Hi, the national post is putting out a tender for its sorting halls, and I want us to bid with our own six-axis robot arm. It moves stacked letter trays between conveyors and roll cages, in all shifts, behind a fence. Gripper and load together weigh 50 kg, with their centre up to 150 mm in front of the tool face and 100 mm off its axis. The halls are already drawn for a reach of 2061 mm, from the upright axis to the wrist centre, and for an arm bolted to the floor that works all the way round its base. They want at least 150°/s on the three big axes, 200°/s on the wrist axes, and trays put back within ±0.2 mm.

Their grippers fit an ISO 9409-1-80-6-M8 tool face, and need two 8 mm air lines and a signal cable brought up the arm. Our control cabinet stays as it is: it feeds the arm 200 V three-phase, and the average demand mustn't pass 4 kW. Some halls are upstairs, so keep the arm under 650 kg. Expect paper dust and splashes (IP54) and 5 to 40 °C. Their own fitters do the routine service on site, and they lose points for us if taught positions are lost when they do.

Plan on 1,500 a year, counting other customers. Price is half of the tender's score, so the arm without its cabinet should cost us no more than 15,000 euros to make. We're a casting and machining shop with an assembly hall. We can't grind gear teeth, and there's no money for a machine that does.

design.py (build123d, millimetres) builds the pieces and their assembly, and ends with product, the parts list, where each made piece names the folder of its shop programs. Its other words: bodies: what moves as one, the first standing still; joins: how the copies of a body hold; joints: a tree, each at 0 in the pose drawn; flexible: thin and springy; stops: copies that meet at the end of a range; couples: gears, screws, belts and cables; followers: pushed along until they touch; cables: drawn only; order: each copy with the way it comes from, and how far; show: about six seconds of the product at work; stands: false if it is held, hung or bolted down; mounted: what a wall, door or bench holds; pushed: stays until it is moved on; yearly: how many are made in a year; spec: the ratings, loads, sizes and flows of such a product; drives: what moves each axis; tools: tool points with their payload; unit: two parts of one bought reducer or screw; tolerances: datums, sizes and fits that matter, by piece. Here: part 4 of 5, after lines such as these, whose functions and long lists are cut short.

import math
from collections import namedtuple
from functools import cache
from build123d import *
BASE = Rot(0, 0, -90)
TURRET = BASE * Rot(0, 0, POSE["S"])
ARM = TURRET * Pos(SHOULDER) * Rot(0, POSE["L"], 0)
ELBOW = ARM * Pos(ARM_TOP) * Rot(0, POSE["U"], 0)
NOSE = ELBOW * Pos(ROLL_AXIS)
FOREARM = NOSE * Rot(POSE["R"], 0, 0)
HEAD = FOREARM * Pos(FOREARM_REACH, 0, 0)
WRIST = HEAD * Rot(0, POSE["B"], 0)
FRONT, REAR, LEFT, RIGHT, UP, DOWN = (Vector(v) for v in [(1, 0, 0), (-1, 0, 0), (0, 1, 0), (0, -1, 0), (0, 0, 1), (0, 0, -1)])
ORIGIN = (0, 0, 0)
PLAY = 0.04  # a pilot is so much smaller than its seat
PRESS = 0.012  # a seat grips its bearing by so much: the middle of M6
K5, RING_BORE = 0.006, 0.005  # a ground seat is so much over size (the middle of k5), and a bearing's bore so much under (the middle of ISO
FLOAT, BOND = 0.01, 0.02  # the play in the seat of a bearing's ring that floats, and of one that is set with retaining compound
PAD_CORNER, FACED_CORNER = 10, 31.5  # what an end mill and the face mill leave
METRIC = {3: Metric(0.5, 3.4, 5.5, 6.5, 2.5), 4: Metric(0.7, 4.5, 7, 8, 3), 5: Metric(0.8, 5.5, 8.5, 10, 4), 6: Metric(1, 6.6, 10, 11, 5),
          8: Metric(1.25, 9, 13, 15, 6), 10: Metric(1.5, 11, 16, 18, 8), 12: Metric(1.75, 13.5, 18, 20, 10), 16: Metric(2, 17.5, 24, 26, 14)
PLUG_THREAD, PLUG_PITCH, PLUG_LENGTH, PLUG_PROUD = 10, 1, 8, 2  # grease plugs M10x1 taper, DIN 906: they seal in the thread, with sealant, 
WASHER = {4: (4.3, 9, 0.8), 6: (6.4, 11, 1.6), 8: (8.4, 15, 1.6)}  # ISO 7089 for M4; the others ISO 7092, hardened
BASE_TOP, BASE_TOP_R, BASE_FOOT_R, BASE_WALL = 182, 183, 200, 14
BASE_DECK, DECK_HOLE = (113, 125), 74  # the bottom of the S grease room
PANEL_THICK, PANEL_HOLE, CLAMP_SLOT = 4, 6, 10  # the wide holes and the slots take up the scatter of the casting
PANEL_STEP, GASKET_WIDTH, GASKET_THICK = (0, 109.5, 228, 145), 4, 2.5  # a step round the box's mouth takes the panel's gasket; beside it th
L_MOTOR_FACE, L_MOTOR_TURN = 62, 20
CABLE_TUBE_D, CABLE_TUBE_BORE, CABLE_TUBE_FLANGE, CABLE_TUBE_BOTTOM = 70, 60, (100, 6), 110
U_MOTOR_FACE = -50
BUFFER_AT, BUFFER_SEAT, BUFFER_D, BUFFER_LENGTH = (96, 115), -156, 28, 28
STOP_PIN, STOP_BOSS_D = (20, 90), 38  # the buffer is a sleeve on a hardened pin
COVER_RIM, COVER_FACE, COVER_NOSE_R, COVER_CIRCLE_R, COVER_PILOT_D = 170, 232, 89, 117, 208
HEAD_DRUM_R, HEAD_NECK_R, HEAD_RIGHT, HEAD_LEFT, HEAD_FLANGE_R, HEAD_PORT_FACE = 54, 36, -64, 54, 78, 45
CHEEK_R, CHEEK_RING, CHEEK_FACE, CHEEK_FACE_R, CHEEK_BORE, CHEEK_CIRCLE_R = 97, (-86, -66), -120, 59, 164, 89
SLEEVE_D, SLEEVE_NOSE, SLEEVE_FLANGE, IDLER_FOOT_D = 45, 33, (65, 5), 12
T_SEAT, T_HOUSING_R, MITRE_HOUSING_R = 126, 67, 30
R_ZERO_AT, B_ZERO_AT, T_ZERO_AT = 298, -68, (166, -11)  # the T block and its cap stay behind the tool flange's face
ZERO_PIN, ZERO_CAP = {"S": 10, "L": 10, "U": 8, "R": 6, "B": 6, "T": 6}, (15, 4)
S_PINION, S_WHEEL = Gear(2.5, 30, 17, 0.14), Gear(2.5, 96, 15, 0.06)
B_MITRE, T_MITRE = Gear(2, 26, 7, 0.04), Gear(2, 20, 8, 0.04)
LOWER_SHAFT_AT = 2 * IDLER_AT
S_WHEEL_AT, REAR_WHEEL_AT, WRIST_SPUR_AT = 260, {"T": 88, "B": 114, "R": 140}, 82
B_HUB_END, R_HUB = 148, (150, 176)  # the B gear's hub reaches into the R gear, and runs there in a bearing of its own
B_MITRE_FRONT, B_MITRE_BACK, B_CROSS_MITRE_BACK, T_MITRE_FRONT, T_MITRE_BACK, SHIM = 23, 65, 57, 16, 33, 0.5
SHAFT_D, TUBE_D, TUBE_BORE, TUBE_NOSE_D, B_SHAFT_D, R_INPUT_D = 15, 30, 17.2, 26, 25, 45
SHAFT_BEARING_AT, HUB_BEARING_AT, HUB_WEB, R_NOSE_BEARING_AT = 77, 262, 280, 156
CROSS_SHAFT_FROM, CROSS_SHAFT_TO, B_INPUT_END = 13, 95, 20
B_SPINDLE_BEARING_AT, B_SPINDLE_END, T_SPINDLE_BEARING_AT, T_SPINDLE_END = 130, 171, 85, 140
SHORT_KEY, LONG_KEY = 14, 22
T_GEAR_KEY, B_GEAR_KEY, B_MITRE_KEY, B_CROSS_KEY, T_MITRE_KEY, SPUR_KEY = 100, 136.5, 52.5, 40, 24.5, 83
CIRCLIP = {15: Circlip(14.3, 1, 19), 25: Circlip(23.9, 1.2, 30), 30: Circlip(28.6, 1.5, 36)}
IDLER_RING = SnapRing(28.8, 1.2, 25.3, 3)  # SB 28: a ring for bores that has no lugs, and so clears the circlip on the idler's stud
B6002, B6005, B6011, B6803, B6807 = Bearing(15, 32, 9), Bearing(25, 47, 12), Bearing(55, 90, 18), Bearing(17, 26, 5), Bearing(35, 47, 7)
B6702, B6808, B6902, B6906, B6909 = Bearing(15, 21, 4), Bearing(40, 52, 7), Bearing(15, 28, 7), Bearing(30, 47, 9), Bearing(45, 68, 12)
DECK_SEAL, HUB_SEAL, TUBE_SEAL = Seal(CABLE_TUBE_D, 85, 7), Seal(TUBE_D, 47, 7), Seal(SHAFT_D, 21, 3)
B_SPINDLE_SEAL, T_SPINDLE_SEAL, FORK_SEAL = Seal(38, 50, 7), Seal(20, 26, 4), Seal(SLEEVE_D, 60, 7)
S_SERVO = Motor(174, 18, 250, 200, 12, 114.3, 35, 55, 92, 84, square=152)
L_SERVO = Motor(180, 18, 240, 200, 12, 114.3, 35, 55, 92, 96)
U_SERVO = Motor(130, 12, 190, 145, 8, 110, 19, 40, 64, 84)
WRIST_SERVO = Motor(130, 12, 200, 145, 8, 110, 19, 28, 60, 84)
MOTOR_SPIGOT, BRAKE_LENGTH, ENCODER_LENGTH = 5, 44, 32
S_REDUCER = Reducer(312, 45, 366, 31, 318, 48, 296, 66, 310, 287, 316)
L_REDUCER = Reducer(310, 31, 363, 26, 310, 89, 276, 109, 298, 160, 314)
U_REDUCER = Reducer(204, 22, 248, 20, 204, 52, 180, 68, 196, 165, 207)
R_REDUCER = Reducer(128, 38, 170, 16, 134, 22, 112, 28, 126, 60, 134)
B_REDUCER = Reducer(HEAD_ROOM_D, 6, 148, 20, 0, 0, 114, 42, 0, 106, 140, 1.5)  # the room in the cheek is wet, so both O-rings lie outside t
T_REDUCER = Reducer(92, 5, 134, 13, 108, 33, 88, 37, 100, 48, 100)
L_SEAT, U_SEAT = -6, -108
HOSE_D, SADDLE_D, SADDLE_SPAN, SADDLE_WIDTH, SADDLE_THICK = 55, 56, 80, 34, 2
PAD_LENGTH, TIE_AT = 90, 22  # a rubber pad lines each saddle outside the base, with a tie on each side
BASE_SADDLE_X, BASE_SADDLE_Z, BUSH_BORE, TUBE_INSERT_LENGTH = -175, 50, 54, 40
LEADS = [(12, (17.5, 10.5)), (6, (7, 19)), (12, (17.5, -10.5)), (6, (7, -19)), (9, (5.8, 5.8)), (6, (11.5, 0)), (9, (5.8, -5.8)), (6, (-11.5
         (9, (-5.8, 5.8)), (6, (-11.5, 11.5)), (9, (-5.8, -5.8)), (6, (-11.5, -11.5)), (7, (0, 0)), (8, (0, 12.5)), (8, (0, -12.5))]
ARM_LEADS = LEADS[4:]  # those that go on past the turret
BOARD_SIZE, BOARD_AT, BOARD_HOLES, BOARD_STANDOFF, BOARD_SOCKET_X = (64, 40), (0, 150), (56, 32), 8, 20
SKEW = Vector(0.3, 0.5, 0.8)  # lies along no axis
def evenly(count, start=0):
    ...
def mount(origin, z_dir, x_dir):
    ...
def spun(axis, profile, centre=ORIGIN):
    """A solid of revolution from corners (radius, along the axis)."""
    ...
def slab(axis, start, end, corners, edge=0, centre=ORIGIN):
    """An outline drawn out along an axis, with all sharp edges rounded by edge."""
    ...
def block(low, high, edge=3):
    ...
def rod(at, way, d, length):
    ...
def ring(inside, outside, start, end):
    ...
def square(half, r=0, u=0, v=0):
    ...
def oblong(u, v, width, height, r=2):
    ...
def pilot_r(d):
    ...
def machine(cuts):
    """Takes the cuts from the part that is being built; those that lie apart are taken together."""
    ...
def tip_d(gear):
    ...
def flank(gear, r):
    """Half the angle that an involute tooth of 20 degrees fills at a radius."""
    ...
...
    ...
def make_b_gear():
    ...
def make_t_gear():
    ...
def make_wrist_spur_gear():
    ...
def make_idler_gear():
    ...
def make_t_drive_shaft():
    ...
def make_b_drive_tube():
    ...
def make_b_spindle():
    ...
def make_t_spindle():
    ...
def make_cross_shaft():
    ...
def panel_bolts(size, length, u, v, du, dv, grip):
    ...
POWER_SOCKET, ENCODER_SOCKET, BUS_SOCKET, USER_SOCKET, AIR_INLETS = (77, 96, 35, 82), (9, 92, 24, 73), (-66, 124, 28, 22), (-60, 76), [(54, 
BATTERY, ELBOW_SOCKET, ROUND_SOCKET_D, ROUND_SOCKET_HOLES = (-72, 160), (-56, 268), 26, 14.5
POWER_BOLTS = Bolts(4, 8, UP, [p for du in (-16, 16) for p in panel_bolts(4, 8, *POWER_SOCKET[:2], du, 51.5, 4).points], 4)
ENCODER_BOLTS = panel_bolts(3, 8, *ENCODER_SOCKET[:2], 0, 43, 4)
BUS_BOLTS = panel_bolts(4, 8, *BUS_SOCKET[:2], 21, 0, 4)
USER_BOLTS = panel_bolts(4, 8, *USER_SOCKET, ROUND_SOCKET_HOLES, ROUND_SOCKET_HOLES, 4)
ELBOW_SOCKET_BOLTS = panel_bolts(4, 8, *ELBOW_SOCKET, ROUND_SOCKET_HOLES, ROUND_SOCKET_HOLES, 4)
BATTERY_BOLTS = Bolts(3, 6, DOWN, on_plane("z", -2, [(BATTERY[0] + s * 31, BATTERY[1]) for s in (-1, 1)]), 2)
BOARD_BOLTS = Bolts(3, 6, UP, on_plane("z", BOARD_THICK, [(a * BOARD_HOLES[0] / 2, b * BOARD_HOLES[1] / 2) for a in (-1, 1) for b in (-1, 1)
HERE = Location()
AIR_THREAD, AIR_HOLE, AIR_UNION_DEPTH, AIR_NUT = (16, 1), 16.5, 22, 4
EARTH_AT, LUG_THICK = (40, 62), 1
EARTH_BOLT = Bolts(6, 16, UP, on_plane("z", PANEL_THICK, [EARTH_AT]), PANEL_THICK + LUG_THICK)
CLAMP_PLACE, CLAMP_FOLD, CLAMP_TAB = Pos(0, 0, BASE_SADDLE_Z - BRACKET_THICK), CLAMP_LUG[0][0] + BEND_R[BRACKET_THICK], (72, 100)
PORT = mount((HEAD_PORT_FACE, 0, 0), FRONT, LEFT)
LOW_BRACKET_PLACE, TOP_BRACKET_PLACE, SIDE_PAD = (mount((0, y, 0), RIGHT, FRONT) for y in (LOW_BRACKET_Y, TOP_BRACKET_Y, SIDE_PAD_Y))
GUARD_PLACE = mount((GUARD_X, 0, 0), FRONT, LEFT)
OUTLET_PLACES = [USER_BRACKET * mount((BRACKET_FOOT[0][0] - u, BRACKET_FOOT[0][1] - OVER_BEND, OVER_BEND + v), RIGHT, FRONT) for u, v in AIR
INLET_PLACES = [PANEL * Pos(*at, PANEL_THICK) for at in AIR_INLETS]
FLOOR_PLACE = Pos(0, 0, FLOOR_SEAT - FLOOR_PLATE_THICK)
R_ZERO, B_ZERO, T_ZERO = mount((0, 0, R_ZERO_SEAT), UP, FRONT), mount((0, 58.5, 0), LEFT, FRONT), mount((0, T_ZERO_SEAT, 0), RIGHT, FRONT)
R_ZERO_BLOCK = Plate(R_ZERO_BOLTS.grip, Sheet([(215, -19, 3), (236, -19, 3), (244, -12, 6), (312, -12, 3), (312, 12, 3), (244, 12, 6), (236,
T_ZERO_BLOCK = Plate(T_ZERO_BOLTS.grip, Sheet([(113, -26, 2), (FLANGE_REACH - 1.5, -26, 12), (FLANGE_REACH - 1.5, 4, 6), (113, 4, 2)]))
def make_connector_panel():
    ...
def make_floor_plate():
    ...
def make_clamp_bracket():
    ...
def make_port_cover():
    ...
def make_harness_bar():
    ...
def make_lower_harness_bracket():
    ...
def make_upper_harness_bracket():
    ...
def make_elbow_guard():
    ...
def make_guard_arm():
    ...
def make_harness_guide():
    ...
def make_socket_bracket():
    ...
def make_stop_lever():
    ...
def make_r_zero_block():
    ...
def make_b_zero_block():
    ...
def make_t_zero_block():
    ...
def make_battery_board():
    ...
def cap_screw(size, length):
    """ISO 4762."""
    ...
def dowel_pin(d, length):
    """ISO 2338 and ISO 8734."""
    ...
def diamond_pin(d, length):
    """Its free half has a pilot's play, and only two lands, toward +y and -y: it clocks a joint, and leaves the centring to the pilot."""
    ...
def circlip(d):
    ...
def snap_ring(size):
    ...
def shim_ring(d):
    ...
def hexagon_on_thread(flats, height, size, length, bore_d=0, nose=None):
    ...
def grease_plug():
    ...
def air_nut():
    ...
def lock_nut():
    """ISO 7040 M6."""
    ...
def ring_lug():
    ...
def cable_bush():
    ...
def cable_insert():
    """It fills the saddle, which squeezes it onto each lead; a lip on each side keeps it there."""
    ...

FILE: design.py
def lead_holes(leads, start, end):
    """The holes of an insert along z, each a little under its lead's size."""
    return [rod((u, v, start), UP, d - 0.4, end - start) for d, (u, v) in leads]


def saddle_pad():
    """Its saddle squeezes it against the bracket, and so onto each lead."""
    r, half = SADDLE_D / 2 + 0.5, PAD_LENGTH / 2
    with BuildPart() as pad:
        add(spun("z", [(0, -half), (r, -half, 3), (r, half, 3), (0, half)]))
        add(lead_holes(ARM_LEADS, -half, half), mode=Mode.SUBTRACT)
    return pad.part


def tube_insert():
    """It is pressed into the top of the cable tube, and takes the pull and the twist off the leads before they part for the motors."""
    seat_r, rim, end = CABLE_TUBE_BORE / 2 + 0.6, CABLE_TUBE_D / 2, 4 - TUBE_INSERT_LENGTH
    with BuildPart() as insert:
        add(spun("z", [(0, end), (seat_r - 1.5, end), (seat_r, end + 3), (seat_r, 0), (rim, 0), (rim, 4, 2), (0, 4)]))
        add(lead_holes(LEADS, end, 4), mode=Mode.SUBTRACT)
    return insert.part


@cache
def bearing_rings(bearing):
    d, outside, width = bearing
    split, race, land = ((d + (outside - d) * share) / 2 for share in (0.32, 0.6, 0.72))

    def balls(play):
        return [(split + play, 0.3 * width - play), (race + play, 0.3 * width - play), (race + play, 0.7 * width + play), (split + play, 0.7 * width + play)] * (d >= 30)

    outer = [(split + 0.05, 0.2), (land, 0.2), (land, 0), (outside / 2 - 0.3, 0), (outside / 2, 0.3), (outside / 2, width - 0.3), (outside / 2 - 0.3, width),
             (land, width), (land, width - 0.2), (split + 0.05, width - 0.2), *balls(0.05)[::-1]]
    bore_r = (d - RING_BORE) / 2
    return spun("z", [(bore_r, 0), (split, 0), *balls(0), (split, width), (bore_r, width)]), spun("z", outer)


@cache
def mitre_gear(gear, bore_d, hub_d, front, back, recess=None):
    """A catalogue mitre gear with its apex at the origin."""
    m, cone, s = gear.module, gear.module * gear.teeth / math.sqrt(2), math.sqrt(0.5)
    toe = 1 - gear.width / cone

    def at(height, side=0, scale=1):
        """A point on the back cone, so high over the pitch circle."""
        return Vector((cone + height) * s, side, (cone - height) * s) * scale

    inner, heel, rim = at(-1.25 * m - 0.6, 0, toe), at(-1.25 * m - 1), [at(m, 0, toe), at(m)]
    r, front, back = (bore_d - PRESS) / 2, front + SHIM, back - SHIM
    if recess:  # for the T mitre gear and its bearing; both cones run on to the hub
        face, web = [(r, recess[1]), (recess[0] / 2, recess[1]), (recess[0] / 2, inner.X + inner.Z - recess[0] / 2)], [(hub_d / 2, heel.X + heel.Z - hub_d / 2)]
    else:
        face, web = [(r, front), (inner.X - 1, front), (inner.X - 0.5, inner.Z), (inner.X, inner.Z)], [(heel.X, heel.Z), (hub_d / 2, heel.Z)]
    hub = [*web, (hub_d / 2, back - 0.5), (hub_d / 2 - 0.5, back), (r, back)]
    virtual, side = gear.teeth * math.sqrt(2), []
    for height in (-1.25 * m, -0.6 * m, 0, 0.5 * m, 1.2 * m):
        angle = math.radians(180 / virtual - flank(gear._replace(teeth=virtual), cone + height)) + 0.02 / cone
        side.append(((cone + height) * math.cos(angle) - cone, (cone + height) * math.sin(angle)))
    gap = Solid.make_loft([Wire.make_polygon([at(h, w, scale) for h, w in side] + [at(h, -w, scale) for h, w in side[::-1]]) for scale in (toe - 0.05, 1.04)], ruled=True)
    with BuildPart() as mitre:
        add(spun("z", [*face, *[(p.X, p.Z) for p in rim], *hub]))
        add([Rot(0, 0, a) * gap for a in evenly(gear.teeth, 180 / gear.teeth)], mode=Mode.SUBTRACT)
        add(keyway(bore_d, recess[1] if recess else 0, back), mode=Mode.SUBTRACT)
    return mitre.part


def square_body(motor, start, end):
    """A length of a square motor, with a flute down each corner for the screw and its driver."""
    with BuildPart() as body:
        with BuildSketch(Plane.XY.offset(start)) as plan:
            Rectangle(motor.square, motor.square)
            with PolarLocations(motor.circle / 2 + 4, 4, 45):
                Circle(METRIC[motor.screw].head, mode=Mode.SUBTRACT)
            fillet(plan.vertices(), 4)
        extrude(amount=end - start)
    return body.part


@cache
def motor_parts(motor):
    """A servo motor with its shaft along +z and its plugs toward +x: stator, rotor, brake and encoder."""
    half, rear = motor.flange / 2, -motor.length
    brake_end = rear + ENCODER_LENGTH
    body_end, journal = brake_end + BRAKE_LENGTH, motor.shaft + 6
    flats = motor.circle / 2 - METRIC[motor.screw].head / 2 - 2.5
    with BuildPart() as stator:
        add(slab("z", -motor.thick, 0, square(half, 10)))
        add(spun("z", [(0, 0), ((motor.spigot - PLAY) / 2, 0), ((motor.spigot - PLAY) / 2, MOTOR_SPIGOT - 1), (motor.spigot / 2 - 1, MOTOR_SPIGOT), (0, MOTOR_SPIGOT)]))
        if motor.square:
            add(square_body(motor, body_end, -motor.thick))
            side = slab("x", motor.square / 2 - 3, half, oblong(0, body_end / 2 + 16, 96, -body_end - 76, 4))
            add([Rot(0, 0, a) * side for a in evenly(4)], mode=Mode.SUBTRACT)
        else:
            with BuildSketch(Plane.XY.offset(body_end)):
                Rectangle(motor.flange - 8, motor.flange - 8)
                Rectangle(2 * flats, 2 * flats, rotation=45, mode=Mode.INTERSECT)
                with PolarLocations(half - 4, 4):
                    with GridLocations(1, motor.flange * 0.11, 1, 4):
                        Rectangle(6, 4)
            extrude(amount=-motor.thick - body_end)
        add([block((half - 16, -22, body_end + 2), (half + 14, 22, body_end + 46)), rod((half, 0, body_end + 24), FRONT, 32, 30)])
        add([ring(0, motor.rotor + 1, body_end + 12, -motor.thick - 8), ring(0, journal + 0.1, body_end, MOTOR_SPIGOT)], mode=Mode.SUBTRACT)
        machine(motor_bolts(motor, HERE, 0).clearance())
    with BuildPart() as rotor:
        add([ring(0, motor.shaft, 0, motor.shaft_length), ring(0, journal, body_end + 1, MOTOR_SPIGOT - 1), ring(0, motor.rotor, body_end + 20, -motor.thick - 16)])
        add([ring(0, 16, rear + 12, body_end + 1), ring(0, motor.rotor, body_end - 22, body_end - 18), ring(0, 44, rear + 12, rear + 14)])
        add(key(motor.shaft, (MOTOR_SPIGOT + motor.shaft_length) / 2 - 2, motor.shaft_length - MOTOR_SPIGOT - 5))
        add(ring(0, 8 if motor.shaft > 20 else 6, motor.shaft_length - 18, motor.shaft_length), mode=Mode.SUBTRACT)
    with BuildPart() as brake:
        if motor.square:
            add(square_body(motor, brake_end, body_end))
            fillet(brake.faces().sort_by(Axis.Z)[0].edges(), 3)
            add(ring(0, 16.4, brake_end, body_end), mode=Mode.SUBTRACT)
        else:
            add(spun("z", [(8.2, body_end), (half - 3, body_end), (half - 3, brake_end + 12), (half - 12, brake_end), (8.2, brake_end)]))
            with BuildSketch(Plane.XY.offset(brake_end)):
                with PolarLocations(half - 5, 40):
                    Rectangle(12, half * 0.07)
            extrude(amount=BRAKE_LENGTH - 10, mode=Mode.SUBTRACT)
        add(ring(0, motor.rotor + 2, body_end - 22.3, body_end - 17.7), mode=Mode.SUBTRACT)
    with BuildPart() as encoder:
        add(spun("z", [(0, rear), (motor.cap / 2 - 2, rear, 6), (motor.cap / 2, brake_end), (0, brake_end)]))
        add([block((20, -15, rear + 5), (motor.cap / 2 + 10, 15, brake_end)), rod((motor.cap / 2, 0, rear + 18), FRONT, 18, 24)])
        add(ring(0, motor.cap - 14, rear + 4, brake_end), mode=Mode.SUBTRACT)
    return stator.part, rotor.part, brake.part, encoder.part


def power_plug(motor):
    return Vector(motor.flange / 2 + 30, 0, ENCODER_LENGTH + BRAKE_LENGTH + 24 - motor.length)


def encoder_plug(motor):
    return Vector(motor.cap / 2 + 24, 0, 18 - motor.length)


SEAL_WIDTH, SHAFT_SHOULDER = 7, 5
O_RING_GROOVE = {2.5: (3.4, 2), 1.5: (2.1, 1.15)}  # by the cord: width and depth


def groove(bore_d, cord, start):
    """It squeezes its O-ring by a fifth or a little more."""
    width, depth = O_RING_GROOVE[cord]
    return ring(bore_d + cord - width, bore_d + cord + width, start, start + depth)


def journal_of(unit):
    """Where the carrier starts, and its radius inside the case, which holds it by the collar of the main bearings."""
    return (2 if unit.pilot < 10 else 2 - unit.pilot), unit.carrier_d / 2 - (0 if unit.body else 7)


def reducer_case(unit, bolts, input_d=0):
    (start, r), pilot, top = journal_of(unit), pilot_r(unit.pilot_d), unit.body or unit.flange
    r, middle = r + 0.1, (start + top - SEAL_WIDTH) / 2
    body = [(unit.body_d / 2, unit.flange), (unit.body_d / 2, top), (unit.seal_d / 2, top), (unit.seal_d / 2, top - SEAL_WIDTH), (r, top - SEAL_WIDTH)] if unit.body else [(r, top)]
    rear = [(r, start - 0.2), (input_d / 2 + 0.05, start - 0.2), (input_d / 2 + 0.05, -unit.pilot)] if input_d else [(r, -unit.pilot)]
    with BuildPart() as case:
        add(spun("z", [(pilot - 1, -unit.pilot), (pilot, 1 - unit.pilot), (pilot, 0), (unit.flange_d / 2, 0), (unit.flange_d / 2, unit.flange, 1), *body,
                       (r, middle + 3), (r - 5, middle + 3), (r - 5, middle - 3), (r, middle - 3), *rear]))
        add(groove(unit.case_ring, unit.cord, 0), mode=Mode.SUBTRACT)
        machine(bolts.clearance())
    return case.part


def reducer_carrier(unit, bolts, bores):
    """bores: (diameter, from, to) of the room for the input."""
    (start, r), out, top = journal_of(unit), pilot_r(unit.carrier_d), unit.body or unit.flange
    r, middle = min(r, out), (start + top - SEAL_WIDTH) / 2
    step = [] if unit.body else [(r, top + 0.5), (out, top + 0.5)]
    with BuildPart() as carrier:
        add(spun("z", [(0, start), (r, start), (r, middle - 3.05), (r - 5, middle - 3.05), (r - 5, middle + 3.05), (r, middle + 3.05), *step,
                       (out, unit.output - 1), (out - 1, unit.output), (0, unit.output)]))
        add([ring(0, *b) for b in bores], mode=Mode.SUBTRACT)
        add(groove(unit.o_ring, unit.cord, unit.output - O_RING_GROOVE[unit.cord][1]), mode=Mode.SUBTRACT)
        machine([cut for b in bolts for cut in b.tapped()])
    return carrier.part


def lip_seal(shaft_d, outside, width=SEAL_WIDTH):
    """Its open side, which faces the grease, is at z = 0."""
    a, b, k = shaft_d / 2 - 0.2, outside / 2 + 0.15, width / SEAL_WIDTH
    return spun("z", [(b, 0), (b, width), (a + k, width), (a + k, 3 * k), (a, 2 * k), (a + 1.6 * k, 0.6 * k), (a + 2.2 * k, width - 1.6 * k), (b - 1.4 * k, width - 1.6 * k), (b - 1.4 * k, 0)])


def reducer_seal(unit):
    return Pos(0, 0, unit.body - SEAL_WIDTH) * lip_seal(unit.carrier_d, unit.seal_d)


def o_ring(bore_d, cord):
    return Solid.make_torus((bore_d + cord) / 2, cord / 2)


def case_o_ring(unit):
    return Pos(0, 0, O_RING_GROOVE[unit.cord][1] - unit.cord / 2) * o_ring(unit.case_ring, unit.cord)


def carrier_o_ring(unit):
    return Pos(0, 0, unit.output - O_RING_GROOVE[unit.cord][1] + unit.cord / 2) * o_ring(unit.o_ring, unit.cord)

def centre_gear():
    """The input wheel of the hollow S reducer."""
    z = S_WHEEL_AT - BASE_TOP
    with BuildPart() as gear:
        add([ring(CABLE_TUBE_D + 2, tip_d(S_WHEEL), z, z + S_WHEEL.width), ring(CABLE_TUBE_D + 2, 96, 20, z), ring(CABLE_TUBE_D + 2, 104, 24, 30)])
        extrude(Pos(0, 0, z) * tooth_gaps(S_WHEEL), S_WHEEL.width, dir=UP, mode=Mode.SUBTRACT)
    return gear.part


def input_gear(motor, sleeve_d, sleeve_end, pinion_d, end):
    """The input gear of a solid reducer, in the motor's frame; it is keyed on the motor's shaft."""
    with BuildPart() as gear:
        add([ring(0, sleeve_d, MOTOR_SPIGOT + 2, sleeve_end), ring(0, pinion_d, sleeve_end, end), ring(0, pinion_d + 8, end - 16, end - 4)])
        add([ring(0, motor.shaft, 0, motor.shaft_length + 1), keyway(motor.shaft, 0, motor.shaft_length)], mode=Mode.SUBTRACT)
    return gear.part


def input_room(offset, sleeve_d, sleeve_end, pinion_d, end):
    return [(sleeve_d + 0.1, -50, sleeve_end - offset + 0.1), (pinion_d + 0.1, -50, end - offset + 0.1), (pinion_d + 8.1, end - offset - 16.1, end - offset - 3.9)]


def short_input_room(d, end):
    return [(d + 0.1, 0, end + 0.1), (d + SHAFT_SHOULDER + 0.1, 0, 8), (d + 8.1, 7.9, 16.1)]


def input_shaft(d, bore_d, start, end, keyed, collar, gear):
    """keyed: the keyway's middle and length; gear: where the gear's front and its shoulder lie."""
    with BuildPart() as shaft:
        add([ring(bore_d, d, start, end), ring(d, d + 8, *collar), ring(d, d + SHAFT_SHOULDER, gear[1], collar[0])])
        add(key(d, *keyed), mode=Mode.SUBTRACT)
        if d in CIRCLIP:
            groove_d, *span = circlip_groove(d, gear[0], -1)
            add(ring(groove_d, d + 1, *span), mode=Mode.SUBTRACT)
    return shaft.part


def saddle():
    r, t, foot = SADDLE_D / 2, SADDLE_THICK, SADDLE_SPAN / 2 + 9
    corners = [(-foot, 0), (-r, 0, 3), (-r, SADDLE_D, r), (r, SADDLE_D, r), (r, 0, 3), (foot, 0), (foot, t), (r + t, t, 1), (r + t, SADDLE_D + t, r + t), (-r - t, SADDLE_D + t, r + t), (-r - t, t, 1), (-foot, t)]
    with BuildPart() as clamp:
        add(slab("y", -SADDLE_WIDTH / 2, SADDLE_WIDTH / 2, corners))
        machine(saddle_bolts(HERE).clearance())
    return clamp.part


def panel_socket(window, flange, height, bolts, pins=()):
    """A rectangular bulkhead socket with its insert and pins (u, v, d); it is drawn where it lies on the panel."""
    u, v, width, tall = window
    with BuildPart() as socket:
        add([slab("z", PANEL_THICK, PANEL_THICK + bolts.grip, oblong(u, v, *flange, 4)), slab("z", PANEL_THICK, PANEL_THICK + height, oblong(u, v, width + 4, tall + 4, 4))])
        add(slab("z", -16, PANEL_THICK, oblong(u, v, width - 1, tall - 1)))
        if pins:
            add(slab("z", PANEL_THICK + 12, PANEL_THICK + height, oblong(u, v, width - 2, tall - 2)), mode=Mode.SUBTRACT)
            add([rod((u + a, v + b, PANEL_THICK + 12), UP, d, 9) for a, b, d in pins])
        machine(bolts.clearance())
    return socket.part


POWER_CONTACTS = [(9 * a, 31 * b, 4) for a in (-1, 0, 1) for b in (-1, 1)] + [(4.6 * a - 11.5, 8 * b - 20, 1.6) for a in range(6) for b in range(6)]
ENCODER_CONTACTS = [(5.5 * a, 6.5 * (b - 4 + 0.5 * abs(a)), 1.6) for a in (-1, 0, 1) for b in range(9 - abs(a))]


def round_socket():
    with BuildPart() as socket:
        add([slab("z", PANEL_THICK, PANEL_THICK + 4, square(19.5, 4)), ring(0, ROUND_SOCKET_D - 0.5, -12, PANEL_THICK), ring(0, 30, PANEL_THICK, PANEL_THICK + 24)])
        machine(panel_bolts(4, 8, 0, 0, ROUND_SOCKET_HOLES, ROUND_SOCKET_HOLES, 4).clearance())
    return socket.part


def panel_gasket():
    """It is drawn as the panel presses it, in the panel's frame."""
    u, v, width, tall = PANEL_STEP
    with BuildPart() as gasket:
        add(slab("z", -GASKET_THICK, 0, oblong(u, v, width - 0.5, tall - 0.5, PAD_CORNER)))
        add(slab("z", -GASKET_THICK - 1, 1, oblong(u, v, width - 2 * GASKET_WIDTH, tall - 2 * GASKET_WIDTH, 8)), mode=Mode.SUBTRACT)
    return gasket.part


def battery_pack():
    with BuildPart() as pack:
        add([slab("z", -BATTERY_BOLTS.grip, 0, oblong(*BATTERY, 70, 30)), slab("z", -18, 0, oblong(*BATTERY, 54, 30, 4))])
        machine(BATTERY_BOLTS.clearance())
    return pack.part


def zero_hole_cap():
    (d, height), r = ZERO_CAP, ZERO_PIN["T"] / 2 + 0.02
    with BuildPart() as cap:
        add(spun("z", [(0, -5), (r - 0.5, -5), (r, -4), (r, 0), (d / 2, 0), (d / 2, height, 1), (0, height)]))
        add(block((-d, -0.8, height - 1.5), (d, 0.8, height), 0), mode=Mode.SUBTRACT)
    return cap.part


def stop_buffer():
    bore_r = STOP_PIN[0] / 2 - 0.2
    return spun("z", [(bore_r, 0), (BUFFER_D / 2, 0), (BUFFER_D / 2, BUFFER_LENGTH, 2), (bore_r, BUFFER_LENGTH)])


# ================================================================ the whole robot
BLUE, BLACK, STEEL, DARK, MOTOR_BLACK = "#1468f0 paint", "#121212 paint", "steel", "blackened steel", "#171717 paint"
YELLOW_ZINC = "brass"
L_INPUT, U_INPUT = (52, 75, 30, 150), (34, 55, 20, 105)  # sleeve diameter and end, pinion diameter and end
ANVIL_D = 20  # through this bore of the B carrier an anvil backs the input shaft while its gear goes on
T_INPUT_END = 22  # from there to its face the T carrier is tapped for a grease plug
B_APEX, T_APEX = HEAD_RIGHT, LOWER_SHAFT_AT - T_SEAT  # along each reducer's axis

# Screws: the body that they belong to, its frame, their pattern and their finish. Those of the drives and links are class 12.9.
# Liquid gasket seals the motors' flanges, the covers of the grease rooms, the floor plate, the sockets, unions and screws in the connector panel, the cable tube's ends, the sleeves' flanges and the screws inside the S and U O-rings. It isn't drawn
SCREWS = {
    "S reducer screw": ("base", BASE, [S_CASE_BOLTS], BLUE),
    "Lever screw, thread lock": ("base", BASE, [LEVER_BOLT], DARK),
    "Panel screw, thread lock": ("base", BASE, [PANEL_BOLTS], "zinc steel"),
    "Floor plate screw, thread lock": ("base", BASE, [FLOOR_PLATE_BOLTS], "zinc steel"),
    "Socket screw": ("base", BASE * PANEL, [POWER_BOLTS, BUS_BOLTS, USER_BOLTS], "zinc steel"),
    "Encoder socket screw": ("base", BASE * PANEL, [ENCODER_BOLTS], "zinc steel"),
    "Battery screw": ("base", BASE * PANEL, [BATTERY_BOLTS], "zinc steel"),
    "Board screw": ("base", BASE * BOARD, [BOARD_BOLTS], "zinc steel"),
    "Earth screw": ("base", BASE * PANEL, [EARTH_BOLT], "zinc steel"),
    "Clamp bracket screw, thread lock": ("base", BASE, [CLAMP_BOLTS], "zinc steel"),
    "Base saddle screw, thread lock": ("base", BASE, [saddle_bolts(BASE_SADDLE)], "zinc steel"),
    "Turret screw": ("turret", TURRET, [TURRET_BOLTS], BLUE),
    "Cable tube screw": ("turret", TURRET, [TUBE_BOLTS], DARK),
    "S motor screw": ("turret", TURRET, [S_MOTOR_BOLTS], DARK),
    "L motor screw, thread lock": ("turret", TURRET, [L_MOTOR_BOLTS], DARK),
    "L reducer screw": ("turret", TURRET, [L_CASE_BOLTS], BLUE),
    "Bar screw, thread lock": ("turret", TURRET, [BAR_BOLTS], DARK),
    "Bar saddle screw, thread lock": ("turret", TURRET, [saddle_bolts(BAR_SADDLE)], "zinc steel"),
    "S pinion screw, thread lock": ("S rotor", TURRET * S_ROTOR, [S_PINION_BOLT], DARK),
    "Shoulder inner screw": ("lower arm", ARM, [L_INNER_BOLTS], BLUE),
    "Shoulder outer screw": ("lower arm", ARM, [L_OUTER_BOLTS], BLUE),
    "Elbow hub screw": ("lower arm", ARM, [U_ARM_BOLTS], BLUE),
    "Arm bracket screw, thread lock": ("lower arm", ARM, [LOW_BRACKET_BOLTS, TOP_BRACKET_BOLTS], DARK),
    "Arm saddle screw, thread lock": ("lower arm", ARM, [saddle_bolts(place) for place in ARM_SADDLES], "zinc steel"),
    "U reducer screw": ("elbow", ELBOW, [U_CASE_BOLTS], BLUE),
    "U motor screw": ("elbow", ELBOW, [U_MOTOR_BOLTS], DARK),
    "Wrist motor screw, thread lock": ("elbow", ELBOW, list(REAR_MOTOR_BOLTS.values()), DARK),
    "Gear case screw": ("elbow", NOSE, [COVER_BOLTS], BLUE),
    "R reducer screw": ("elbow", NOSE, [R_CASE_BOLTS], BLUE),
    "R zero screw": ("elbow", NOSE, [R_ZERO_BOLTS], BLUE),
    "Side pad screw, thread lock": ("elbow", ELBOW, [GUARD_ARM_BOLTS, GUIDE_BOLTS], DARK),
    "Guard screw, thread lock": ("elbow", ELBOW, [GUARD_BOLTS], DARK),
    "Guard saddle screw, thread lock": ("elbow", ELBOW, [GUARD_SADDLE_BOLTS], "zinc steel"),
    "Socket bracket screw, thread lock": ("elbow", ELBOW, [USER_BRACKET_BOLTS], DARK),
    "Elbow socket screw": ("elbow", ELBOW * USER_BRACKET, [ELBOW_SOCKET_BOLTS], "zinc steel"),
    "Post screw": ("elbow", ELBOW, [POST_BOLTS], BLUE),
    **{f"{axis} pinion screw, thread lock": (f"{axis} rotor", ELBOW * REAR_ROTOR[axis], [REAR_PINION_BOLT], DARK) for axis in "RBT"},
    "Roll hub screw": ("forearm", FOREARM, [HUB_BOLTS], DARK),
    "Forearm screw": ("forearm", FOREARM, [FOREARM_BOLTS], BLUE),
    "Forearm clip screw": ("forearm", FOREARM, [RIB_BOLT], BLUE),
    "Wrist head screw": ("forearm", HEAD, [HEAD_BOLTS], BLUE),
    "Input sleeve screw, thread lock": ("forearm", HEAD, [INPUT_BOLTS], DARK),
    "Port screw": ("forearm", HEAD, [PORT_BOLTS], BLUE),
    "B reducer screw": ("forearm", HEAD, [B_CASE_BOLTS], DARK),
    "Cheek inner screw": ("wrist", WRIST, [CHEEK_INNER_BOLTS], BLUE),
    "Cheek outer screw": ("wrist", WRIST, [CHEEK_OUTER_BOLTS], BLUE),
    "Sleeve screw": ("wrist", WRIST, [SLEEVE_BOLTS.moved(place) for place in SLEEVES], DARK),
    "Idler screw, thread lock": ("wrist", WRIST, [IDLER_BOLT], DARK),
    "Gear cover screw": ("wrist", WRIST, [GEAR_COVER_BOLTS], BLUE),
    "T reducer screw": ("wrist", WRIST, [T_CASE_BOLTS], BLUE),
    "Wrist clip screw": ("wrist", WRIST, [T_PAD_BOLT], BLUE),
    "B zero screw": ("wrist", WRIST, [B_ZERO_BOLTS], YELLOW_ZINC),
    "T zero screw": ("wrist", WRIST, [T_ZERO_BOLTS], BLUE),
    "Tool flange screw": ("flange", WRIST, [TOOL_FLANGE_BOLTS], DARK)}
LOCKED = ("Forearm screw", "Wrist head screw", "B reducer screw", "Cheek inner screw")
PLUGS = [("base", BASE, *S_INLET), ("turret", TURRET, *S_PLUG), ("turret", TURRET, *L_PLUG), ("lower arm", ARM, *L_DISH_PLUG), ("lower arm", ARM, *U_DISH_PLUG),
         *[("elbow", ELBOW, *plug) for plug in (U_PLUG, CASE_PLUG, CASE_DRAIN)], ("forearm", HEAD, *HEAD_PLUG), ("wrist", WRIST, *GEAR_COVER_PLUG), ("wrist", WRIST, *T_PLUG),
         ("flange", WRIST, *T_CARRIER_PLUG)]
AIR_PLACES = [*[BASE * place for place in INLET_PLACES], *[ELBOW * place for place in OUTLET_PLACES]]
TUBE_FOOT, TUBE_MOUTH = (TURRET * mount((0, 0, CABLE_TUBE_SEAT + z), way, LEFT) for z, way in [(CABLE_TUBE.start, DOWN), (CABLE_TUBE_TOP, UP)])
# The saddles outside the base: body, place, the side to which the harness runs on, and how far the pad is turned to take the leads as they come.
SADDLES = [("turret", TURRET * BAR_SADDLE, RIGHT, -165), *[("lower arm", ARM * place, LEFT, -90) for place in ARM_SADDLES], ("elbow", ELBOW * GUARD_SADDLE, RIGHT, -160)]
PADS = [place * mount(UP * SADDLE_D / 2, way, FRONT) * Rot(0, 0, turn) for _, place, way, turn in SADDLES]
PLUGS = [(body, frame, way, p) for body, frame, way, points in PLUGS for p in points]
ZERO_CAPS = [NOSE * R_ZERO * Pos(R_ZERO_AT, 0, R_ZERO_BLOCK.thick), WRIST * T_ZERO * Pos(*T_ZERO_AT, T_ZERO_BLOCK.thick)]
SHAFTS, SPINDLES = FOREARM * ALONG_FOREARM, HEAD * WRIST_INPUT
B_CROSS, T_CROSS = HEAD * mount(ORIGIN, RIGHT, REAR) * B_INPUT_TURN, WRIST * mount((LOWER_SHAFT_AT, 0, 0), FRONT, LEFT) * T_INPUT_TURN
T_MITRES = [(SPINDLES, "T shaft"), (WRIST * CROSS_SHAFTS[0], "cross shaft"), (WRIST * CROSS_SHAFTS[1], "lower shaft"), (T_CROSS, "T input")]


def along(frame, z, way=1):
    """A place on a frame's axis, which looks along it or back."""
    return frame * Pos(0, 0, z) * Rot(0 if way > 0 else 180, 0, 0)


# Bearings: place, the body of the inner ring and what it is pressed on, the body of the outer ring and what it is pressed into. A ring without a seat floats.
# A ring that turns under its load is tight, and goes on hot, so that no force passes through the balls. Where both rings turn, the outer one slides in and is bonded.
# The small bearings have the clearance C3: a tight ring takes about 9 um of its 11 to 25. So has the 6808, whose seat swells as the B gear is shrunk on.
BEARINGS = {
    "6002": (B6002, [(along(SHAFTS, SHAFT_BEARING_AT), "T shaft", "T drive shaft-1", "elbow", "Elbow housing-1"),
                     (along(SHAFTS, REAR_WHEEL_AT["B"]), "T shaft", "T drive shaft-1", "B tube", None)]),
    "6808": (B6808, [(along(SHAFTS, B_HUB_END - B6808.width), "B tube", "B gear-1", "R input", None)]),
    "6702": (B6702, [(along(SHAFTS, STEADY_AT), "T shaft", None, "B tube", None)]),
    "6906": (B6906, [(along(SHAFTS, HUB_BEARING_AT), "B tube", "B drive tube-1", "forearm", None)]),
    "6005": (B6005, [(along(SPINDLES, B_MITRE_BACK), "B tube", "B spindle-1", "forearm", None)]),
    "6807": (B6807, [(along(SPINDLES, B_SPINDLE_BEARING_AT), "B tube", "B spindle-1", "forearm", None)]),
    "6803": (B6803, [(along(SPINDLES, T_SPINDLE_BEARING_AT), "T shaft", "T spindle-1", "B tube", None)]),
    "6902": (B6902, [*[(along(WRIST * SLEEVES[i], z), body, f"Cross shaft-{i + 1}", "wrist", None)
                       for i, body in enumerate(["cross shaft", "lower shaft"]) for z in (SLEEVE_NOSE, SLEEVE_END - B6902.width)],
                     (along(WRIST * IDLER, IDLER_BEARING_AT), "wrist", None, "idler", "Idler gear-1"),
                     (along(SPINDLES, T_MITRE_BACK), "T shaft", "T spindle-1", "B tube", None),
                     (along(ELBOW * REAR_ROTOR["R"], R_NOSE), "R rotor", "R pinion-1", "elbow", None)]),
    "6909": (B6909, [(along(WRIST * SLEEVES[0], HEAD_LEFT - B6909.width), "wrist", None, "forearm", "Wrist head-1")]),
    "6011": (B6011, [(along(TURRET * S_ROTOR, S_COLLAR_AT - B6011.width), "S rotor", "S pinion-1", "turret", None)])}
# Shaft seals: size, place, body, and what they are pressed into.
SEALS = {"Deck seal": (DECK_SEAL, along(BASE, BASE_DECK[1] - 0.5, -1), "base", "Base-1"),
         "Hub seal": (HUB_SEAL, along(SHAFTS, HUB_WEB - HUB_SEAL.width), "forearm", "Roll hub-1"),
         "Tube seal": (TUBE_SEAL, along(SHAFTS, TUBE_SEAL_AT), "B tube", "B drive tube-1"),
         "B spindle seal": (B_SPINDLE_SEAL, along(SPINDLES, INPUT_END - B_SPINDLE_SEAL.width), "forearm", "Input sleeve-1"),
         "T spindle seal": (T_SPINDLE_SEAL, along(SPINDLES, T_SEAL_AT), "B tube", "B spindle-1"),
         "Fork seal": (FORK_SEAL, along(HEAD * SLEEVES[0], FORK_SEAL_AT), "forearm", "Wrist head-1")}
# Circlips by their shaft's size: place and body.
CIRCLIPS = {SHAFT_D: [*[(along(frame, T_MITRE_FRONT, -1), body) for frame, body in T_MITRES], *[(along(frame, SPUR_END), body) for frame, body in T_MITRES[1:3]],
                      (along(SHAFTS, SHAFT_BEARING_AT, -1), "T shaft"), (along(SHAFTS, B_RECESS_END), "T shaft"), (along(WRIST * IDLER, IDLER_CLIPS_AT), "wrist")],
            B_SHAFT_D: [(along(B_CROSS, B_MITRE_FRONT, -1), "B input")], TUBE_D: [(along(SHAFTS, HUB_BEARING_AT, -1), "B tube")]}

DOWELS = {"Cover dowel": (COVER_DOWEL, NOSE, "elbow", "Elbow housing-1"), "Forearm dowel": (FOREARM_DOWEL, FOREARM, "forearm", "Roll hub-1"), "Wrist dowel": (HEAD_DOWEL, HEAD, "forearm", "Wrist head-1")}
S_CARRIER_BOLTS = [TURRET_BOLTS.seen_from(S_UNIT), TUBE_BOLTS.seen_from(S_UNIT)]
L_CARRIER_BOLTS = [L_INNER_BOLTS.seen_from(L_CARRIER), L_OUTER_BOLTS.seen_from(L_CARRIER)]
U_CARRIER_BOLTS, R_CARRIER_BOLTS = [U_ARM_BOLTS.seen_from(U_CARRIER)], [HUB_BOLTS.seen_from(R_UNIT)]
B_CARRIER_BOLTS, T_CARRIER_BOLTS = [CHEEK_INNER_BOLTS.seen_from(B_UNIT)], [TOOL_FLANGE_BOLTS.seen_from(T_UNIT)]
R_GEAR_SEAT = [x - COVER_FACE for x in R_HUB]


def standing(frame, way, at):
    return frame * mount(at, way, way.cross(SKEW))


def screws(name):
    _, frame, patterns, _ = SCREWS[name]
    return [standing(frame, b.way, p) * cap_screw(b.size, b.length) for b in patterns for p in b.points]


def washers(frame, bolts):
    inside, outside, thick = WASHER[bolts.size]
    washer = ring(inside, outside, -thick, 0)
    return [standing(frame, bolts.way, p) * washer for p in bolts.points]


def rings(name, which):
    bearing, fitted = BEARINGS[name]
    return [place * bearing_rings(bearing)[which] for place, *_ in fitted]


def shaft_seal(name):
    size, place, *_ = SEALS[name]
    return place * lip_seal(*size)


def circlips(d):
    clip = circlip(d)
    return [place * clip for place, _ in CIRCLIPS[d]]


def dowel(name):
    pin, frame, *_ = DOWELS[name]
    outward = Vector(0, pin.at.Y, pin.at.Z).normalized()
    return frame * mount(pin.at - pin.way * pin.length / 2, pin.way, outward) * (diamond_pin if pin.diamond else dowel_pin)(pin.d, pin.length)


if __name__ == "__main__":
    s_motor, l_motor, u_motor, small = (motor_parts(motor) for motor in (S_SERVO, L_SERVO, U_SERVO, WRIST_SERVO))
    b_mitre = mitre_gear(B_MITRE, B_SHAFT_D, 38, B_MITRE_FRONT, B_MITRE_BACK, (B6902.outside + BOND, T_MITRE_BACK + B6902.width))
    b_cross_mitre, t_mitre = mitre_gear(B_MITRE, B_SHAFT_D, 38, B_MITRE_FRONT, B_CROSS_MITRE_BACK), mitre_gear(T_MITRE, SHAFT_D, 23, T_MITRE_FRONT, T_MITRE_BACK)
    sleeve, cross_shaft, spur, clamp, socket = make_bearing_sleeve(), make_cross_shaft(), make_wrist_spur_gear(), saddle(), round_socket()
    short_key, b_shim, t_shim = key(SHAFT_D, 0, SHORT_KEY), shim_ring(B_SHAFT_D), shim_ring(SHAFT_D)
    plug, liner, union_nut, cap = grease_plug(), saddle_pad(), air_nut(), zero_hole_cap()
    union, spacer = hexagon_on_thread(19, 7, AIR_THREAD[0], AIR_UNION_DEPTH, 8, (14, 12)), hexagon_on_thread(5.5, BOARD_STANDOFF, 3, PANEL_THICK, 3)
    assembly = Compound(children=[
        BASE * make_base(),  # Base-1
        BASE * S_UNIT * reducer_case(S_REDUCER, S_CASE_BOLTS.seen_from(S_UNIT)),  # S reducer case-1
        BASE * S_UNIT * case_o_ring(S_REDUCER),  # S case O-ring-1
        BASE * S_UNIT * reducer_seal(S_REDUCER),  # S oil seal-1
        shaft_seal("Deck seal"),  # Deck seal-1
        BASE * LEVER * make_stop_lever(),  # Stop lever-1
        BASE * LEVER * make_lever_bush(),  # Lever bush-1
        BASE * FLOOR_PLACE * make_floor_plate(),  # Floor plate-1
        BASE * PANEL * panel_gasket(),  # Panel gasket-1
        BASE * PANEL * make_connector_panel(),  # Connector panel-1
        BASE * PANEL * panel_socket(POWER_SOCKET, (43, 113), 29, POWER_BOLTS, POWER_CONTACTS),  # Power socket-1
        BASE * PANEL * panel_socket(ENCODER_SOCKET, (30, 96), 26, ENCODER_BOLTS, ENCODER_CONTACTS),  # Encoder socket-1
        BASE * PANEL * panel_socket(BUS_SOCKET, (52, 32), 12, BUS_BOLTS),  # Fieldbus socket-1
        BASE * PANEL * Pos(USER_SOCKET) * socket,  # User socket-1
        *[place * union for place in AIR_PLACES],  # Air union
        *[place * Pos(0, 0, -PANEL_THICK - AIR_NUT) * union_nut for place in AIR_PLACES],  # Air union nut
        BASE * PANEL * Pos(EARTH_AT) * ring_lug(),  # Earth lug-1
        BASE * PANEL * mount((*EARTH_AT, -LUG_THICK), DOWN, FRONT) * lock_nut(),  # Earth nut-1
        BASE * CLAMP_PLACE * make_clamp_bracket(),  # Clamp bracket-1
        BASE * BASE_SADDLE * cable_insert(),  # Cable insert-1
        BASE * PANEL * battery_pack(),  # Battery pack-1
        *[BASE * BOARD * Pos(p.X, p.Y, -BOARD_STANDOFF) * spacer for p in BOARD_BOLTS.points],  # Board spacer
        BASE * BOARD * make_battery_board(),  # Battery board-1
        TURRET * S_UNIT * reducer_carrier(S_REDUCER, S_CARRIER_BOLTS, [(CABLE_TUBE_D, -50, 70), (96.1, 19.9, 70), (104.1, 23.9, 30.1)]),  # S reducer carrier-1
        TURRET * S_UNIT * centre_gear(),  # S reducer centre gear-1
        TURRET * S_UNIT * carrier_o_ring(S_REDUCER),  # S O-ring-1
        TURRET * Pos(0, 0, CABLE_TUBE_SEAT) * make_cable_tube(),  # Cable tube-1
        TUBE_FOOT * cable_bush(),  # Cable bush-1
        TUBE_MOUTH * tube_insert(),  # Tube insert-1
        TURRET * make_turret(),  # Turret-1
        TURRET * S_MOTOR * s_motor[0],  # S motor stator-1
        TURRET * S_ROTOR * s_motor[1],  # S motor rotor-1
        TURRET * S_MOTOR * s_motor[2],  # S motor brake-1
        TURRET * S_MOTOR * s_motor[3],  # S motor encoder-1
        TURRET * L_MOTOR * l_motor[0],  # L motor stator-1
        TURRET * L_MOTOR * l_motor[1],  # L motor rotor-1
        TURRET * L_MOTOR * l_motor[2],  # L motor brake-1
        TURRET * L_MOTOR * l_motor[3],  # L motor encoder-1
        TURRET * S_ROTOR * make_s_pinion(),  # S pinion-1
        TURRET * BAR * make_harness_bar(),  # Harness bar-1
        *[place * clamp for place in [*[place for _, place, *_ in SADDLES], BASE * BASE_SADDLE]],  # Saddle
        *[place * liner for place in PADS],  # Saddle pad
        TURRET * L_UNIT * reducer_case(L_REDUCER, L_CASE_BOLTS.seen_from(L_UNIT)),  # L reducer case-1
        TURRET * L_UNIT * case_o_ring(L_REDUCER),  # L case O-ring-1
        TURRET * L_UNIT * reducer_seal(L_REDUCER),  # L oil seal-1
        TURRET * L_MOTOR * input_gear(L_SERVO, *L_INPUT),  # L reducer input gear-1
        ARM * L_CARRIER * reducer_carrier(L_REDUCER, L_CARRIER_BOLTS, input_room(L_MOTOR_FACE - L_SEAT, *L_INPUT)),  # L reducer carrier-1
        ARM * L_CARRIER * carrier_o_ring(L_REDUCER),  # L O-ring-1
        ARM * make_lower_arm(),  # Lower arm-1
        ARM * LOW_BRACKET_PLACE * make_lower_harness_bracket(),  # Lower harness bracket-1
        ARM * TOP_BRACKET_PLACE * make_upper_harness_bracket(),  # Upper harness bracket-1
        ARM * U_CARRIER * reducer_carrier(U_REDUCER, U_CARRIER_BOLTS, input_room(U_MOTOR_FACE - U_SEAT, *U_INPUT)),  # U reducer carrier-1
        ARM * U_CARRIER * carrier_o_ring(U_REDUCER),  # U O-ring-1
        ELBOW * U_UNIT * reducer_case(U_REDUCER, U_CASE_BOLTS.seen_from(U_UNIT)),  # U reducer case-1
        ELBOW * U_UNIT * case_o_ring(U_REDUCER),  # U case O-ring-1
        ELBOW * U_UNIT * reducer_seal(U_REDUCER),  # U oil seal-1
        ELBOW * U_MOTOR_PLACE * input_gear(U_SERVO, *U_INPUT),  # U reducer input gear-1
        ELBOW * make_elbow_housing(),  # Elbow housing-1
        ELBOW * U_MOTOR_PLACE * u_motor[0],  # U motor stator-1
        ELBOW * U_MOTOR_PLACE * u_motor[1],  # U motor rotor-1
        ELBOW * U_MOTOR_PLACE * u_motor[2],  # U motor brake-1
        ELBOW * U_MOTOR_PLACE * u_motor[3],  # U motor encoder-1
        *[ELBOW * place * small[0] for place in REAR_MOTOR.values()],  # Wrist motor stator
        *[ELBOW * place * small[1] for place in REAR_ROTOR.values()],  # Wrist motor rotor
        *[ELBOW * place * small[2] for place in REAR_MOTOR.values()],  # Wrist motor brake
        *[ELBOW * place * small[3] for place in REAR_MOTOR.values()],  # Wrist motor encoder
        ELBOW * REAR_ROTOR["R"] * make_r_pinion(),  # R pinion-1
        ELBOW * REAR_ROTOR["B"] * make_b_pinion(),  # B pinion-1
        ELBOW * REAR_ROTOR["T"] * make_t_pinion(),  # T pinion-1
        SHAFTS * make_r_gear(),  # R gear-1
        SHAFTS * make_b_gear(),  # B gear-1
        SHAFTS * make_t_gear(),  # T gear-1
        along(ELBOW * BUFFER, BUFFER_LENGTH - STOP_PIN[1]) * dowel_pin(*STOP_PIN),  # Stop pin-1
        ELBOW * BUFFER * stop_buffer(),  # Stop buffer-1
        ELBOW * SIDE_PAD * make_guard_arm(),  # Guard arm-1
        ELBOW * GUARD_PLACE * make_elbow_guard(),  # Elbow guard-1
        ELBOW * SIDE_PAD * make_harness_guide(),  # Harness guide-1
        ELBOW * USER_BRACKET * make_socket_bracket(),  # Socket bracket-1
        ELBOW * USER_BRACKET * Pos(ELBOW_SOCKET) * socket,  # User socket-2
        NOSE * make_gear_case_cover(),  # Gear case cover-1
        NOSE * R_ZERO * make_r_zero_block(),  # R zero block-1
        NOSE * R_UNIT * reducer_case(R_REDUCER, R_CASE_BOLTS.seen_from(R_UNIT)),  # R reducer case-1
        NOSE * R_UNIT * case_o_ring(R_REDUCER),  # R case O-ring-1
        NOSE * R_UNIT * reducer_seal(R_REDUCER),  # R oil seal-1
        NOSE * R_UNIT * input_shaft(R_INPUT_D, TUBE_D + 3, R_GEAR_SEAT[0], 20, (sum(R_GEAR_SEAT) / 2, LONG_KEY), (-6, 6), R_GEAR_SEAT),  # R reducer input shaft-1
        FOREARM * R_UNIT * reducer_carrier(R_REDUCER, R_CARRIER_BOLTS, [(R_INPUT_D + 0.1, 0, 30), (R_INPUT_D + SHAFT_SHOULDER + 0.1, -50, 0), (R_INPUT_D + 8.1, -6.1, 6.1)]),  # R reducer carrier-1
        FOREARM * R_UNIT * carrier_o_ring(R_REDUCER),  # R O-ring-1
        FOREARM * HUB * make_roll_hub(),  # Roll hub-1
        FOREARM * make_forearm(),  # Forearm-1
        SHAFTS * make_b_drive_tube(),  # B drive tube-1
        SHAFTS * make_t_drive_shaft(),  # T drive shaft-1
        along(SHAFTS, B_GEAR_KEY) * key(TUBE_NOSE_D, 0, LONG_KEY),  # Tube key-1
        along(SHAFTS, T_GEAR_KEY) * key(SHAFT_D, 0, LONG_KEY),  # Shaft key-1
        *[along(WRIST * place, z) * short_key for place in CROSS_SHAFTS for z in (T_MITRE_KEY, SPUR_KEY)],  # Cross shaft key
        along(NOSE * ALONG_FOREARM, sum(R_HUB) / 2) * key(R_INPUT_D, 0, LONG_KEY),  # R input key-1
        along(B_CROSS, B_CROSS_KEY) * key(B_SHAFT_D, 0, LONG_KEY),  # B input key-1
        along(T_CROSS, T_MITRE_KEY) * short_key,  # T input key-1
        shaft_seal("Hub seal"),  # Hub seal-1
        shaft_seal("Tube seal"),  # Tube seal-1
        dowel("Cover dowel"),  # Cover dowel-1
        dowel("Forearm dowel"),  # Forearm dowel-1
        dowel("Wrist dowel"),  # Wrist dowel-1
        HEAD * make_wrist_head(),  # Wrist head-1
        *washers(BASE, PANEL_BOLTS),  # Panel washer
        *washers(HEAD, HEAD_BOLTS),  # Wrist head washer
        *washers(FOREARM, FOREARM_BOLTS),  # Forearm washer
        HEAD * PORT * make_port_cover(),  # Port cover-1
        SPINDLES * make_input_sleeve(),  # Input sleeve-1
        SPINDLES * make_b_spindle(),  # B spindle-1
        SPINDLES * make_t_spindle(),  # T spindle-1
        along(SPINDLES, B_MITRE_KEY) * key(B_SHAFT_D, 0, LONG_KEY),  # B spindle key-1
        along(SPINDLES, T_MITRE_KEY) * short_key,  # T spindle key-1
        shaft_seal("B spindle seal"),  # B spindle seal-1
        shaft_seal("T spindle seal"),  # T spindle seal-1
        shaft_seal("Fork seal"),  # Fork seal-1
        SPINDLES * b_mitre,  # B mitre gear-1
        B_CROSS * b_cross_mitre,  # B cross mitre gear-1
        *[frame * t_mitre for frame, _ in T_MITRES],  # T mitre gear
        *[place * b_shim for place in (along(SPINDLES, B_MITRE_BACK), along(B_CROSS, B_CROSS_MITRE_BACK), along(B_CROSS, B_MITRE_FRONT + SHIM))],  # B shim
        *[along(frame, z) * t_shim for z in (T_MITRE_BACK, T_MITRE_FRONT + SHIM) for frame, _ in T_MITRES],  # T shim
        *circlips(SHAFT_D),  # Circlip 15
        *circlips(B_SHAFT_D),  # Circlip 25
        *circlips(TUBE_D),  # Circlip 30
        HEAD * B_UNIT * reducer_case(B_REDUCER, B_CASE_BOLTS.seen_from(B_UNIT), B_SHAFT_D + SHAFT_SHOULDER),  # B reducer case-1
        HEAD * B_UNIT * case_o_ring(B_REDUCER),  # B case O-ring-1
        HEAD * B_UNIT * B_INPUT_TURN * input_shaft(B_SHAFT_D, 0, B_APEX + B_INPUT_END, 24, (B_APEX + B_CROSS_KEY, LONG_KEY), (8, 16), (B_APEX + B_MITRE_FRONT, B_APEX + B_CROSS_MITRE_BACK)),  # B reducer input shaft-1
        WRIST * B_UNIT * reducer_carrier(B_REDUCER, B_CARRIER_BOLTS, [*short_input_room(B_SHAFT_D, 24), (ANVIL_D, 0, B_REDUCER.output)]),  # B reducer carrier-1
        along(WRIST * B_UNIT, 6 + SEAL_WIDTH, -1) * lip_seal(B_REDUCER.flange_d, CHEEK_BORE),  # B oil seal-1
        WRIST * B_UNIT * carrier_o_ring(B_REDUCER),  # B O-ring-1
        WRIST * make_wrist_body(),  # Wrist body-1
        WRIST * make_round_cheek(),  # Round cheek-1
        *[WRIST * place * sleeve for place in SLEEVES],  # Bearing sleeve
        *[WRIST * place * cross_shaft for place in CROSS_SHAFTS],  # Cross shaft
        *[WRIST * place * spur for place in CROSS_SHAFTS],  # Wrist spur gear
        WRIST * IDLER * make_idler_stud(),  # Idler stud-1
        WRIST * IDLER * Rot(0, 0, IDLER_PHASE) * make_idler_gear(),  # Idler gear-1
        along(WRIST * IDLER, IDLER_CLIPS_AT) * snap_ring(IDLER_RING),  # Idler snap ring-1
        WRIST * make_wrist_gear_cover(),  # Wrist gear cover-1
        WRIST * B_ZERO * make_b_zero_block(),  # B zero block-1
        WRIST * T_ZERO * make_t_zero_block(),  # T zero block-1
        *[place * cap for place in ZERO_CAPS],  # Zero hole cap
        WRIST * T_UNIT * reducer_case(T_REDUCER, T_CASE_BOLTS.seen_from(T_UNIT), SHAFT_D + SHAFT_SHOULDER),  # T reducer case-1
        WRIST * T_UNIT * case_o_ring(T_REDUCER),  # T case O-ring-1
        WRIST * T_UNIT * reducer_seal(T_REDUCER),  # T oil seal-1

        WRIST * T_UNIT * T_INPUT_TURN * input_shaft(SHAFT_D, 0, T_APEX + CROSS_SHAFT_FROM, T_INPUT_END, (T_APEX + T_MITRE_KEY, SHORT_KEY), (8, 16), (T_APEX + T_MITRE_FRONT, T_APEX + T_MITRE_BACK)),  # T reducer input shaft-1
        WRIST * T_UNIT * reducer_carrier(T_REDUCER, T_CARRIER_BOLTS, [*short_input_room(SHAFT_D, T_INPUT_END), (PLUG_THREAD, T_INPUT_END, T_REDUCER.output)]),  # T reducer carrier-1
        WRIST * T_UNIT * carrier_o_ring(T_REDUCER),  # T O-ring-1
        WRIST * TOOL * make_tool_flange(),  # Tool flange-1
        *[standing(frame, way, at) * plug for _, frame, way, at in PLUGS],  # Grease plug
        *rings("6002", 0),  # Bearing 6002 inner ring
        *rings("6002", 1),  # Bearing 6002 outer ring
        *rings("6005", 0),  # Bearing 6005 inner ring
        *rings("6005", 1),  # Bearing 6005 outer ring
        *rings("6011", 0),  # Bearing 6011 inner ring
        *rings("6011", 1),  # Bearing 6011 outer ring
        *rings("6702", 0),  # Bearing 6702 inner ring
        *rings("6702", 1),  # Bearing 6702 outer ring
        *rings("6803", 0),  # Bearing 6803 inner ring
        *rings("6803", 1),  # Bearing 6803 outer ring
        *rings("6807", 0),  # Bearing 6807 inner ring
        *rings("6807", 1),  # Bearing 6807 outer ring
        *rings("6808", 0),  # Bearing 6808 inner ring
        *rings("6808", 1),  # Bearing 6808 outer ring
        *rings("6906", 0),  # Bearing 6906 inner ring
        *rings("6906", 1),  # Bearing 6906 outer ring
        *rings("6902", 0),  # Bearing 6902 inner ring
        *rings("6902", 1),  # Bearing 6902 outer ring
        *rings("6909", 0),  # Bearing 6909 inner ring
        *rings("6909", 1),  # Bearing 6909 outer ring
        *screws("S reducer screw"),  # S reducer screw
        *screws("Lever screw, thread lock"),  # Lever screw, thread lock
        *screws("Panel screw, thread lock"),  # Panel screw, thread lock
        *screws("Floor plate screw, thread lock"),  # Floor plate screw, thread lock
        *screws("Socket screw"),  # Socket screw
        *screws("Encoder socket screw"),  # Encoder socket screw
        *screws("Battery screw"),  # Battery screw
        *screws("Board screw"),  # Board screw
        *screws("Earth screw"),  # Earth screw
        *screws("Clamp bracket screw, thread lock"),  # Clamp bracket screw, thread lock
        *screws("Base saddle screw, thread lock"),  # Base saddle screw, thread lock
        *screws("Turret screw"),  # Turret screw
        *screws("Cable tube screw"),  # Cable tube screw
        *screws("S motor screw"),  # S motor screw
        *screws("L motor screw, thread lock"),  # L motor screw, thread lock
        *screws("L reducer screw"),  # L reducer screw
        *screws("Bar screw, thread lock"),  # Bar screw, thread lock
        *screws("Bar saddle screw, thread lock"),  # Bar saddle screw, thread lock
        *screws("S pinion screw, thread lock"),  # S pinion screw, thread lock
        *screws("Shoulder inner screw"),  # Shoulder inner screw
        *screws("Shoulder outer screw"),  # Shoulder outer screw
        *screws("Elbow hub screw"),  # Elbow hub screw
        *screws("Arm bracket screw, thread lock"),  # Arm bracket screw, thread lock
        *screws("Arm saddle screw, thread lock"),  # Arm saddle screw, thread lock
        *screws("U reducer screw"),  # U reducer screw
        *screws("U motor screw"),  # U motor screw
        *screws("Wrist motor screw, thread lock"),  # Wrist motor screw, thread lock
        *screws("Gear case screw"),  # Gear case screw
        *screws("R reducer screw"),  # R reducer screw
        *screws("R zero screw"),  # R zero screw
        *screws("Side pad screw, thread lock"),  # Side pad screw, thread lock
        *screws("Guard screw, thread lock"),  # Guard screw, thread lock
        *screws("Guard saddle screw, thread lock"),  # Guard saddle screw, thread lock
        *screws("Socket bracket screw, thread lock"),  # Socket bracket screw, thread lock
        *screws("Elbow socket screw"),  # Elbow socket screw
        *screws("Post screw"),  # Post screw
        *screws("Roll hub screw"),  # Roll hub screw
        *screws("Forearm screw"),  # Forearm screw
        *screws("Forearm clip screw"),  # Forearm clip screw
        *screws("Wrist head screw"),  # Wrist head screw
        *screws("Input sleeve screw, thread lock"),  # Input sleeve screw, thread lock
        *screws("Port screw"),  # Port screw
        *screws("B reducer screw"),  # B reducer screw
        *screws("Cheek inner screw"),  # Cheek inner screw
        *screws("Cheek outer screw"),  # Cheek outer screw
        *screws("Sleeve screw"),  # Sleeve screw
        *screws("Idler screw, thread lock"),  # Idler screw, thread lock
        *screws("Gear cover screw"),  # Gear cover screw
        *screws("T reducer screw"),  # T reducer screw
        *screws("Wrist clip screw"),  # Wrist clip screw
        *screws("B zero screw"),  # B zero screw
        *screws("T zero screw"),  # T zero screw
        *screws("Tool flange screw"),  # Tool flange screw
        *screws("R pinion screw, thread lock"),  # R pinion screw, thread lock
        *screws("B pinion screw, thread lock"),  # B pinion screw, thread lock
        *screws("T pinion screw, thread lock"),  # T pinion screw, thread lock
    ])


def made(name, material, finish):
    return {name: {"folder": name.lower().replace(" ", "_"), "material": material, "finish": finish}}


def bought(name, what, finish, material, grams, threads=()):
    return {name: {"bought": what, "finish": finish, "material": material, "grams": grams, **({"threads": list(threads)} if threads else {})}}


def thread(male, d, start, end, pitch=0):
    return {"male": male, "d": d, "pitch": pitch or METRIC[d].pitch, "from": list(start), "to": list(end)}


def tapped_holes(patterns):
    return [thread(False, cut.d, p, p - cut.way * cut.depth) for bolts in patterns for cut in bolts.tapped() for p in cut.points]


def servo(name, motor, what, grams):
    end = thread(False, 8 if motor.shaft > 20 else 6, (0, 0, motor.shaft_length), (0, 0, motor.shaft_length - 18))
    return {**bought(f"{name} stator", what, MOTOR_BLACK, "steel", grams * 0.6), **bought(f"{name} rotor", what, STEEL, "steel", grams * 0.22, [end]),
            **bought(f"{name} brake", what, MOTOR_BLACK, "steel", grams * 0.16), **bought(f"{name} encoder", what, "black plastic", "PBT-GF30", grams * 0.02)}
